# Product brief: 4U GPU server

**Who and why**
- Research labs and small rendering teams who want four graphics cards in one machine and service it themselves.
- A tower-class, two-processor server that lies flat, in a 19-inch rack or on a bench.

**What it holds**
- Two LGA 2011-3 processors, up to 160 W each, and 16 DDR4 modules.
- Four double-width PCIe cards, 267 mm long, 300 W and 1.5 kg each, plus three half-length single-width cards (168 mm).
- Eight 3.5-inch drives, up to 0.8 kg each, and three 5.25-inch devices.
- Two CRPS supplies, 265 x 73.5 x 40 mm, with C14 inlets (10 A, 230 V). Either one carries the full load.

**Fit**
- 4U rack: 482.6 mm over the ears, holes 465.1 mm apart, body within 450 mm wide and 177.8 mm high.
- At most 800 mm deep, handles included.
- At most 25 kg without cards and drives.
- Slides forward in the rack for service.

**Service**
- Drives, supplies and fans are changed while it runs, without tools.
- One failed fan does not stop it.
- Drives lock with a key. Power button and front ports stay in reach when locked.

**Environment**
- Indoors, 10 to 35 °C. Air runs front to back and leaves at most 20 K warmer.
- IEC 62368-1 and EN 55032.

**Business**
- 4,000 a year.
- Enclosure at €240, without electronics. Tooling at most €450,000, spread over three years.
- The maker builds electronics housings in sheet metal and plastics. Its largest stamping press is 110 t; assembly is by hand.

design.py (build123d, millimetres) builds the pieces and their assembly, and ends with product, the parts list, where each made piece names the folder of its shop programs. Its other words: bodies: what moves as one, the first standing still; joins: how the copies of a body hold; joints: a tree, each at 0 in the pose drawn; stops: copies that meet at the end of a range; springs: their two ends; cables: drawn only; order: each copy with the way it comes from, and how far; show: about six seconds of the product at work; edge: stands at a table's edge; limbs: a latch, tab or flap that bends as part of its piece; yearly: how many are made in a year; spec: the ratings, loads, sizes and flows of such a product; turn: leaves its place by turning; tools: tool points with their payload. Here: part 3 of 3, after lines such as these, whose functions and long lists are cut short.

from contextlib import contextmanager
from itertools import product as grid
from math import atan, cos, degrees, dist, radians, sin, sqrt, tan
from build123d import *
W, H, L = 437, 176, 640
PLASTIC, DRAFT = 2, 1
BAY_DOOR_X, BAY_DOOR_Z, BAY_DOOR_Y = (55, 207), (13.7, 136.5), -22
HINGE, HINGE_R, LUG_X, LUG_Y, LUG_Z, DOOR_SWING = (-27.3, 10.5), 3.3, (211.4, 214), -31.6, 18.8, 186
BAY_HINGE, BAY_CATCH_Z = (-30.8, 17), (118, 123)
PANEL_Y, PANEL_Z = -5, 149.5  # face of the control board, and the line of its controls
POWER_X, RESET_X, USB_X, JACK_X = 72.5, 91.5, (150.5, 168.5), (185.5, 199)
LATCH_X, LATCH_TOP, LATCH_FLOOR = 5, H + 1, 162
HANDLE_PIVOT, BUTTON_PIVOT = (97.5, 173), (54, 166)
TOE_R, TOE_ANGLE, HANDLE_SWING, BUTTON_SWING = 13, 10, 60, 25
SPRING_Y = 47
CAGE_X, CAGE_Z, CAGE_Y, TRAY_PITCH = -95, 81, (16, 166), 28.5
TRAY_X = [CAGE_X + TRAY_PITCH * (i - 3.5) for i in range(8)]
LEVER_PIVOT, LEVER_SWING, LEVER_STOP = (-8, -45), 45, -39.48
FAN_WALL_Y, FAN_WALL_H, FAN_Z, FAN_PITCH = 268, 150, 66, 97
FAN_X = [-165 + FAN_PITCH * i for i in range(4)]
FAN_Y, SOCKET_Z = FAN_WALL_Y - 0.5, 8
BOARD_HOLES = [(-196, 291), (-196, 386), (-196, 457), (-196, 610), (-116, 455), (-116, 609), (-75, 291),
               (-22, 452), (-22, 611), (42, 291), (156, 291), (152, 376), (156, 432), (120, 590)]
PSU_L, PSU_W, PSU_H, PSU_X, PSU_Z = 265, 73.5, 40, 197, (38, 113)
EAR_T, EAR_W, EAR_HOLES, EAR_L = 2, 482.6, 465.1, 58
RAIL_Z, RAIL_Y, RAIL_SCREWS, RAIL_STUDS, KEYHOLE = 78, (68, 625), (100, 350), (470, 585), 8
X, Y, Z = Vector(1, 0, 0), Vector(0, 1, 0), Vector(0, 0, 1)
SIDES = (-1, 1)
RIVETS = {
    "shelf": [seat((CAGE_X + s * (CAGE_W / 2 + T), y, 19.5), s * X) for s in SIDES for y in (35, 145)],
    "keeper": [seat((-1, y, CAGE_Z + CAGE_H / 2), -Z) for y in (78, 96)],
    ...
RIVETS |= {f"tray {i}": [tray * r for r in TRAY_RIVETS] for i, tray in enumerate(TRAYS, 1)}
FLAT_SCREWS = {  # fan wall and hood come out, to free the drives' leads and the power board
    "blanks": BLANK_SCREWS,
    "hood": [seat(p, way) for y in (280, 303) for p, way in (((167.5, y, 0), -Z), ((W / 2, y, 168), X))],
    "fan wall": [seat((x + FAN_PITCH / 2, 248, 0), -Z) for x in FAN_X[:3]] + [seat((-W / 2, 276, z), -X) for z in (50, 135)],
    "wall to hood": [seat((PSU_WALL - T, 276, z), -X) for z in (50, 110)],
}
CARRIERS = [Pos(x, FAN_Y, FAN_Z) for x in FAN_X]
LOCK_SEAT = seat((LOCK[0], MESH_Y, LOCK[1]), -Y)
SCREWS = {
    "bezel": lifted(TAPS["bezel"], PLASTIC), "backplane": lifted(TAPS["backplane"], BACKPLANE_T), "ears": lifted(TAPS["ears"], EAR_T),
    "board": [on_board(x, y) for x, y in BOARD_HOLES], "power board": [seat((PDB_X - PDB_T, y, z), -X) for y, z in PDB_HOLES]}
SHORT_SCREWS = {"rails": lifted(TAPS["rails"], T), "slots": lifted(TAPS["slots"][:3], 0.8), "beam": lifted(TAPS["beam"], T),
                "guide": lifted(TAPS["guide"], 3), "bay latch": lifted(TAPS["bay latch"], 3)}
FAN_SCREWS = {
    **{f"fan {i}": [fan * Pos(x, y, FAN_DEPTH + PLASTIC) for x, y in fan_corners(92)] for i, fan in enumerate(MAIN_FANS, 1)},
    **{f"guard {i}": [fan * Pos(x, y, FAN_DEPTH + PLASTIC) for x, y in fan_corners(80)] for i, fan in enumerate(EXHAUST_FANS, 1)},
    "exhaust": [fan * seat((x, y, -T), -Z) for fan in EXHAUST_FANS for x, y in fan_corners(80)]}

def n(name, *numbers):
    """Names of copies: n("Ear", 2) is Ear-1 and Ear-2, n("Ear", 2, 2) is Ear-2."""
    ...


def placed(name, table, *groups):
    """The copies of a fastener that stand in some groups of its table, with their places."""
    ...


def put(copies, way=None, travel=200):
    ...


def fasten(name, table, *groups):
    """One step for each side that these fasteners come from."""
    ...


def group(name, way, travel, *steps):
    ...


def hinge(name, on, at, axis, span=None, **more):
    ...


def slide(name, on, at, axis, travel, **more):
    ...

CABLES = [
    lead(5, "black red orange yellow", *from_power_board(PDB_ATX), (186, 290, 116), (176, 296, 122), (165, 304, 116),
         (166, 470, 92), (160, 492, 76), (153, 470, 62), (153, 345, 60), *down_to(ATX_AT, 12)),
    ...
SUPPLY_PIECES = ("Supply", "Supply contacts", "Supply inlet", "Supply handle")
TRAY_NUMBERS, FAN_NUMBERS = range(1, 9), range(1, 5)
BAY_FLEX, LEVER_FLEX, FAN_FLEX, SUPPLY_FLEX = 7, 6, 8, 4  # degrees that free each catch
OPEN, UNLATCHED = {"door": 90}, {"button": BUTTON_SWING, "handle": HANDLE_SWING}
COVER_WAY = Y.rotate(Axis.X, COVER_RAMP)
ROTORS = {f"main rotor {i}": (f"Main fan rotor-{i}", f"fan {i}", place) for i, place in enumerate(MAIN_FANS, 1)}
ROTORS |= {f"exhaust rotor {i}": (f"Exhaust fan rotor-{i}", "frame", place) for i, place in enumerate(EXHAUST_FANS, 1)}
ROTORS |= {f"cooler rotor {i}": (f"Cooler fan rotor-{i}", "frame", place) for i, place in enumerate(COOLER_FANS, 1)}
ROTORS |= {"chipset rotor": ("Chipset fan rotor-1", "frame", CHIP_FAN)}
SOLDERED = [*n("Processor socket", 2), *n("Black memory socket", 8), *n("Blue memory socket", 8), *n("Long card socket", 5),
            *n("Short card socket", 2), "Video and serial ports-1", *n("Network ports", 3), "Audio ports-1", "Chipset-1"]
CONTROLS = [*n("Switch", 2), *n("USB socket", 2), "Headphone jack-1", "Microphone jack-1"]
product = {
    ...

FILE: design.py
    "bodies": {
        "frame": ["Tub-1"],
        "cover": ["Cover-1", "Baffle-1", "Latch frame-1", "Latch spring-1", *n("Latch pin", 2)],
        "handle": ["Latch handle-1", "Toe pin-1"],
        "button": ["Latch button-1"],
        "door": ["Door-1", "Door mesh-1", *n("Mesh screw", 4), "Magnet-2", "Lock barrel-1", "Lock nut-1", "Short bay pin-1", "Long bay pin-1"],
        "bay door": ["Bay door-1", "Bay mesh-1", *n("Mesh screw", 5, 8)],
        "lock": ["Lock plug-1", "Lock cam-1"],
        "power": ["Power button-1", "Switch plunger-1"],
        "reset": ["Reset button-1", "Switch plunger-2"],
        **{f"tray {i}": [f"Tray pan-{i}", f"Tray front-{i}", f"Lever pin-{i}", *placed("Rivet", RIVETS, f"tray {i}")] for i in TRAY_NUMBERS},
        **{f"lever {i}": [f"Tray lever-{i}"] for i in TRAY_NUMBERS},
        **{f"fan {i}": [f"Fan carrier-{i}", f"Main fan-{i}", f"Fan plug-{i}", *placed("Fan screw", FAN_SCREWS, f"fan {i}")] for i in FAN_NUMBERS},
        **{f"supply {i}": [f"{piece}-{i}" for piece in SUPPLY_PIECES] for i in (1, 2)},
        **{f"supply latch {i}": [f"Supply latch-{i}"] for i in (1, 2)},
        **{name: [copy] for name, (copy, _, _) in ROTORS.items()},
    },

    "joins": [
        *[[c, "Tub-1", "press"] for c in n("Standoff", len(BOARD_HOLES)) + n("Short standoff", 4) + n("Cover pin", 3) + n("Long cover pin", 3) + n("Rail stud", 4)],
        ["Baffle-1", "Cover-1", "weld"],  # spot welds
        ["Edge trim-1", "Fan wall-1", "clamp"], ["Latch frame-1", "Cover-1", "snap"], ["Toe pin-1", "Latch handle-1", "press"], *[[c, "Latch frame-1", "press"] for c in n("Latch pin", 2)],
        *[[c, "Bezel base-1", "press"] for c in (*n("Door pin", 2), "Light pipe-1")],
        ["Short bay pin-1", "Door-1", "press"], ["Long bay pin-1", "Door-1", "press"],
        ["Magnet-1", "Bezel base-1", "glue"], ["Magnet-2", "Door-1", "glue"], ["Fascia-1", "Bezel base-1", "glue"],
        ["Power button-1", "Switch plunger-1", "press"], ["Reset button-1", "Switch plunger-2", "press"],
        *[[c, "Control board-1", "solder"] for c in CONTROLS],
        *[[c, "Main board-1", "solder"] for c in SOLDERED],
        *[[c, "Power board-1", "solder"] for c in n("Supply socket", 2)],
        *[[f"Memory-{i}", f"Blue memory socket-{i}", "snap"] for i in range(1, 9)],
        *[[c, "Main board-1", "snap"] for c in n("Push pin", 2)], *[[c, "Main board-1", "rests"] for c in n("Card plug", 8)],
        *[[c, "Rear panel-1", "snap"] for c in n("Slot clip", 11)],
        *[[f"Lever pin-{i}", f"Tray front-{i}", "press"] for i in TRAY_NUMBERS],
        *[[f"Fan plug-{i}", f"Fan carrier-{i}", "snap"] for i in FAN_NUMBERS],
        *[[pipe, f"{piece}-{i}", "solder"] for i in (1, 2) for pipe in n("Heat pipe", 5 * i - 4, 5 * i) for piece in ("Cooler base", "Fin stack")],
        *[[f"Cooler bracket-{i}", f"Cooler base-{i}", "solder"] for i in (1, 2)],
    ],

    "joints": [
        # shut, the toe and keeper hold the cover; the slots guide its first 13 mm, and a hand the rest of the way
        slide("cover", "frame", (0, 0, H), COVER_WAY, 380, comes_out=True, after=UNLATCHED, holds_by="hand"),
        hinge("handle", "cover", (LATCH_X, *HANDLE_PIVOT), -X, [0, HANDLE_SWING], after={"button": BUTTON_SWING}, holds_by=["Latch button-1", "Latch handle-1"]),
        hinge("button", "cover", (LATCH_X, *BUTTON_PIVOT), X, [0, BUTTON_SWING]),
        hinge("door", "frame", (0, *HINGE), X, [0, DOOR_SWING], holds_by=n("Magnet", 2)),
        hinge("bay door", "door", (0, *BAY_HINGE), X, [0, 90], after={"bay catch": BAY_FLEX}, holds_by=["Bay door-1", "Door-1"]),
        hinge("lock", "door", LOCK_SEAT.position, Y, [0, 90], holds_by=["Lock plug-1", "Lock barrel-1"]),
        *[slide(name, "frame", (x, PANEL_Y, PANEL_Z), Y, 0.25) for name, x in (("power", POWER_X), ("reset", RESET_X))],
        *[slide(f"tray {i}", "frame", (x, 0, CAGE_Z), -Y, 165, comes_out=True, after=OPEN | {f"lever catch {i}": LEVER_FLEX, f"lever {i}": LEVER_SWING})
          for i, x in enumerate(TRAY_X, 1)],
        *[hinge(f"lever {i}", f"tray {i}", (x, LEVER_PIVOT[0], CAGE_Z + LEVER_PIVOT[1]), X, [0, LEVER_SWING], after=OPEN | {f"lever catch {i}": LEVER_FLEX},
                holds_by=[f"Tray lever-{i}", f"Tray front-{i}"]) for i, x in enumerate(TRAY_X, 1)],
        # seated, a fan is held by its tooth in the fan wall, and by a hand only on its way out
        *[slide(f"fan {i}", "frame", c.position, Z, 150, comes_out=True, after=UNLATCHED | {"cover": 380, f"fan catch {i}": FAN_FLEX}, holds_by="hand")
          for i, c in enumerate(CARRIERS, 1)],
        *[slide(f"supply {i}", "frame", (PSU_X, L, z), Y, 280, comes_out=True, after={f"supply latch {i}": SUPPLY_FLEX}) for i, z in enumerate(PSU_Z, 1)],
        *[hinge(f"supply latch {i}", f"supply {i}", (PSU_X - PSU_H / 2 + 0.4, L - 45, z), -Z, [0, SUPPLY_FLEX], flexes=f"Supply latch-{i}") for i, z in enumerate(PSU_Z, 1)],
        *[hinge(name, on, place.position, place.z_axis.direction) for name, (_, on, place) in ROTORS.items()],
    ],
    "limbs": [
        {"name": "bay catch", "of": "Bay door-1", "box": [(53, -32, BAY_CATCH_Z[0] - 0.5), (58, -19, BAY_CATCH_Z[1] + 0.5)],
         "at": (BAY_DOOR_X[0] + 0.8, -32, sum(BAY_CATCH_Z) / 2), "axis": -Z, "range": [0, BAY_FLEX]},
        *[{"name": f"lever catch {i}", "of": f"Tray lever-{i}", "box": [(-5, -19, 37), (5, 4.5, 49)], "at": (x, 4.5, CAGE_Z + 41.2), "axis": X, "range": [0, LEVER_FLEX]}
          for i, x in enumerate(TRAY_X, 1)],
        *[{"name": f"fan catch {i}", "of": f"Fan carrier-{i}", "box": [(-23, -3, 49.5), (23, 4, 93)], "at": (x, FAN_Y - PLASTIC / 2, FAN_Z + 49.5), "axis": X, "range": [0, FAN_FLEX]}
          for i, x in enumerate(FAN_X, 1)],
    ],
    "stops": [
        *[{"joint": "handle", "at": at, "between": ["Latch handle-1", "Latch frame-1"]} for at in (0, HANDLE_SWING)],
        *[{"joint": "button", "at": at, "between": ["Latch button-1", "Latch frame-1"]} for at in (0, BUTTON_SWING)],
        {"joint": "door", "at": DOOR_SWING, "between": ["Door-1", "Bezel base-1"]}, {"joint": "bay door", "at": 90, "between": ["Bay door-1", "Door-1"]},
        *[{"joint": f"lever {i}", "at": LEVER_SWING, "between": [f"Tray lever-{i}", f"Tray front-{i}"]} for i in TRAY_NUMBERS],
        *[{"joint": f"tray {i}", "at": 0, "between": [f"Tray pan-{i}", "Front panel-1"]} for i in TRAY_NUMBERS],
        *[{"joint": f"supply {i}", "at": 0, "between": [f"Supply-{i}", f"Supply socket-{i}"]} for i in (1, 2)],
    ],
    "springs": [
        {"copy": "Latch spring-1", "from": ["cover", (LATCH_X, SPRING_Y, LATCH_FLOOR)], "to": ["button", (LATCH_X, SPRING_Y, LATCH_TOP - PLASTIC)]},
    ],
    "cables": sum(CABLES, []),
    "edge": [0, -1, EAR_T],
    "order": [
        put("Tub-1"),  # its standoffs, studs and short pins are clinched in before it is coated
        put(n("Standoff", len(BOARD_HOLES)), -Z, 20), put(n("Short standoff", 4), X, 10), put(n("Cover pin", 3) + n("Rail stud", 2), -X, 10),
        put(n("Rail stud", 3, 4), X, 10),
        *group("power board", [(-20, 0, 0), (0, 0, 180)], 0, put("Power board-1"), put(n("Supply socket", 2), -X, 20)),
        *fasten("Screw", SCREWS, "power board"),
        put("Power hood-1", Y, 430), put("Grommet-1", -X, 10), *group("supply cage", [(-1.5, 0, 0), (0, 340, 0)], 0, put("Supply cage-1"), put("Supply divider-1", X, 45)),
        put("Bay housing-1", -Y, 180), put("Front panel-1", -Y, 20), put("Rear panel-1", Y, 30),
        *group("drive cage", Z, 180, put("Drive cage-1"), put("Latch keeper-1", Z, 40), *fasten("Rivet", RIVETS, "keeper"), put("Cage shelf-1", Y, 160),
               *fasten("Rivet", RIVETS, "shelf"), put("Backplane-1", Y, 20), *fasten("Screw", SCREWS, "backplane")),
        *group("fan wall", Z, 180, put("Fan wall-1"), put("Edge trim-1", -X, 10), put(n("Fan socket", 4), -Y, 10), put(n("Panel screw", 4, 7), Y, 12)), put("Intrusion switch-1", X, 20),
        *fasten("Rivet", RIVETS, "front", "cage", "housing", "supply cage", "rear", "switch"),
        *fasten("Flat screw", FLAT_SCREWS, "hood", "fan wall"), put(placed("Flat screw", FLAT_SCREWS, "wall to hood"), [(-12, 0, 0), (0, 20, 0), (0, 0, 130)]),
        put(n("Long cover pin", 3), X, 25),
        *group("bay module", -Y, 180, put("Bay module-1"), put(n("Bay blank", 3), -Y, 170), put(n("Flat screw", 6)[::2], -X, 8), put(n("Flat screw", 6)[1::2], X, 8)),
        put("Bay latch-1", Z, 45), *fasten("Short screw", SHORT_SCREWS, "bay latch"),
        *group("main board", [(0, -2.5, 0), (1, 0, 0), (0, 0, 170)], 0, put("Main board-1"), put(SOLDERED, Z, 40), put("Port shield-1", Y, 5),
               put(n("Processor", 2), Z, 20), put(n("Memory", 8), Z, 40), put("Chipset sink-1", Z, 20), put(n("Push pin", 2), Z, 20),
               put("Chipset fan-1, Chipset fan rotor-1", Z, 20), put(n("Chipset fan screw", 4), Z, 20),
               *[step for i in (2, 1) for step in (
                   *group(f"cooler {i}", Z, 60, put(f"Cooler base-{i}"), put(f"Cooler bracket-{i}", Z, 20), put(n("Heat pipe", 5 * i - 4, 5 * i), Z, 20),
                          put(f"Fin stack-{i}", Z, 100), put(f"Cooler top-{i}", Z, 100), put(f"Top screw-{i}", Z, 15)),
                   put(n("Cooler spring", 4 * i - 3, 4 * i), Z, 130), put(n("Shoulder screw", 4 * i - 3, 4 * i), Z, 130),
                   put(f"Cooler fan-{i}, Cooler fan rotor-{i}", Z, 110), put(f"Wire guard-{i}", Z, 110), put(n("Long screw", 4 * i - 3, 4 * i), [(0, -31, 0), (0, 0, 110)]))]),
        *fasten("Screw", SCREWS, "board"), put(n("Card plug", 8), Z, 170),
        *[step for i in (1, 2) for step in group(
            f"exhaust {i}", Z, 120, put(f"Exhaust fan-{i}, Exhaust fan rotor-{i}"), put(f"Exhaust guard-{i}", -Y, 10), *fasten("Fan screw", FAN_SCREWS, f"guard {i}"))],
        *fasten("Fan screw", FAN_SCREWS, "exhaust"),
        put("Exhaust beam-1", Z, 60), *fasten("Short screw", SHORT_SCREWS, "beam"),
        *[put(c, Z, 180) for c in n("Slot cover", 3)], put(n("Slot clip", 11), -Y, 30),
        put("Card guide-1", [(0, 10.5, 0), (0, 0, 70)]), *fasten("Short screw", SHORT_SCREWS, "slots", "guide"),
        *[step for i in FAN_NUMBERS for step in group(
            f"fan {i}", Z, 180, put(f"Fan carrier-{i}"), put(f"Fan plug-{i}", Y, 45), put(f"Main fan-{i}, Main fan rotor-{i}", Y, 45), *fasten("Fan screw", FAN_SCREWS, f"fan {i}"))],
        *[step for i, x in enumerate(TRAY_X, 1) for step in (
            *group(f"tray {i}", -Y, 185, put(f"Tray front-{i}"), put(f"Tray pan-{i}", -X, 30), *fasten("Rivet", RIVETS, f"tray {i}")),
            put(f"Tray lever-{i}", -Y, 30) | {"turn": {"at": (x, LEVER_PIVOT[0], CAGE_Z + LEVER_PIVOT[1]), "axis": X, "angle": 40}}, put(f"Lever pin-{i}", X, 30))],
        *group("bezel", -Y, 30, put("Bezel base-1"), put("Light pipe-1, Power button-1, Reset button-1", Y, 25), put("Magnet-1", -Y, 10),
               *group("control board", Y, 25, put("Control board-1"), put(CONTROLS + n("Switch plunger", 2) + n("USB tongue", 2), -Y, 20)),
               put(n("Panel screw", 3), Y, 15), put("Fascia-1", -Y, 10)),
        *fasten("Screw", SCREWS, "bezel"),
        *group("door", -Y, 30, put("Door-1"), put("Magnet-2", Y, 10), put("Door mesh-1", Y, 15), put(n("Mesh screw", 4), Y, 15),
               put("Lock barrel-1, Lock plug-1", -Y, 25), put("Lock nut-1", Y, 20), put("Lock cam-1", Y, 10), put("Short bay pin-1", X, 10),
               *group("bay door", [(1.9, 0, 0), (0, -16, 0), (0, 0, 6), (0, -25, 0)], 0, put("Bay door-1"), put("Bay mesh-1", Y, 15), put(n("Mesh screw", 5, 8), Y, 15)),
               put("Long bay pin-1", X, 15)),
        put("Door pin-1", -X, 10), put("Door pin-2", X, 10),
        *[step for i, s in enumerate(SIDES, 1) for step in (
            *group(f"ear {i}", s * X, 20, put(f"Ear-{i}"), put(f"Rack handle-{i}", -Y, 10), put(n("Handle screw", 2 * i - 1, 2 * i), Y, 70)),
            put(f"Chassis rail-{i}", [(0, -KEYHOLE, 0), (10 * s, 0, 0)]))],
        *fasten("Screw", SCREWS, "ears"), *fasten("Short screw", SHORT_SCREWS, "rails"),
        *[put([f"{piece}-{i}" for piece in (*SUPPLY_PIECES, "Supply latch")], Y, 290) for i in (1, 2)],
        *group("cover", COVER_WAY, 60, put("Cover-1"), put("Baffle-1", -Z, 20)),
        *group("latch", Z, 30, put("Latch frame-1"), put("Latch spring-1", Z, 20),
               *group("handle", Z, 30, put("Latch handle-1"), put("Toe pin-1", X, 55), put("Latch button-1", -Y, 10)), put(n("Latch pin", 2), X, 60)),
    ],
    "show": [
        {"move": {"power": 0.25}, "seconds": 0.3}, {"light": True, "move": {"power": 0}, "seconds": 0.3},
        {"move": {"button": BUTTON_SWING}, "seconds": 0.4}, {"move": {"door": 90, "handle": HANDLE_SWING}, "seconds": 1.1},
        {"move": {"lever catch 5": LEVER_FLEX}, "seconds": 0.2}, {"move": {"lever 5": LEVER_SWING}, "seconds": 0.4},
        {"move": {"tray 5": 140, "cover": 380}, "seconds": 1.5},
        {"move": {"fan catch 2": FAN_FLEX}, "seconds": 0.2},
        {"move": {"fan 2": 110} | {name: 1080 for name in ROTORS if name != "main rotor 2"}, "seconds": 1.6, "steady": True},
    ],
    "spec": {
        "size": [EAR_W, None, LATCH_TOP], "grams": 21000, "volts": 230, "watts": 1800,
        "mates": [["Ear-1", "rack 19 4U"], ["Tray pan-1", "drive 3.5 bay"], ["Supply-1", "CRPS"], ["Supply cage-1", "CRPS bay"], ["Supply inlet-1", "C14"],
                  ["Slot cover-1", "PCIe bracket"], ["Memory-1", "DIMM"], ["Main fan-1", "fan 92"], ["Rear panel-1", "fan 80 seat"]],
        "swap": {"pull": [0, -1, 0], "grip": "Rack handle-1", "tools": True},
        "air": {"in": [0, -1, 0], "watts": 1800, "rise": 15},
    },
}
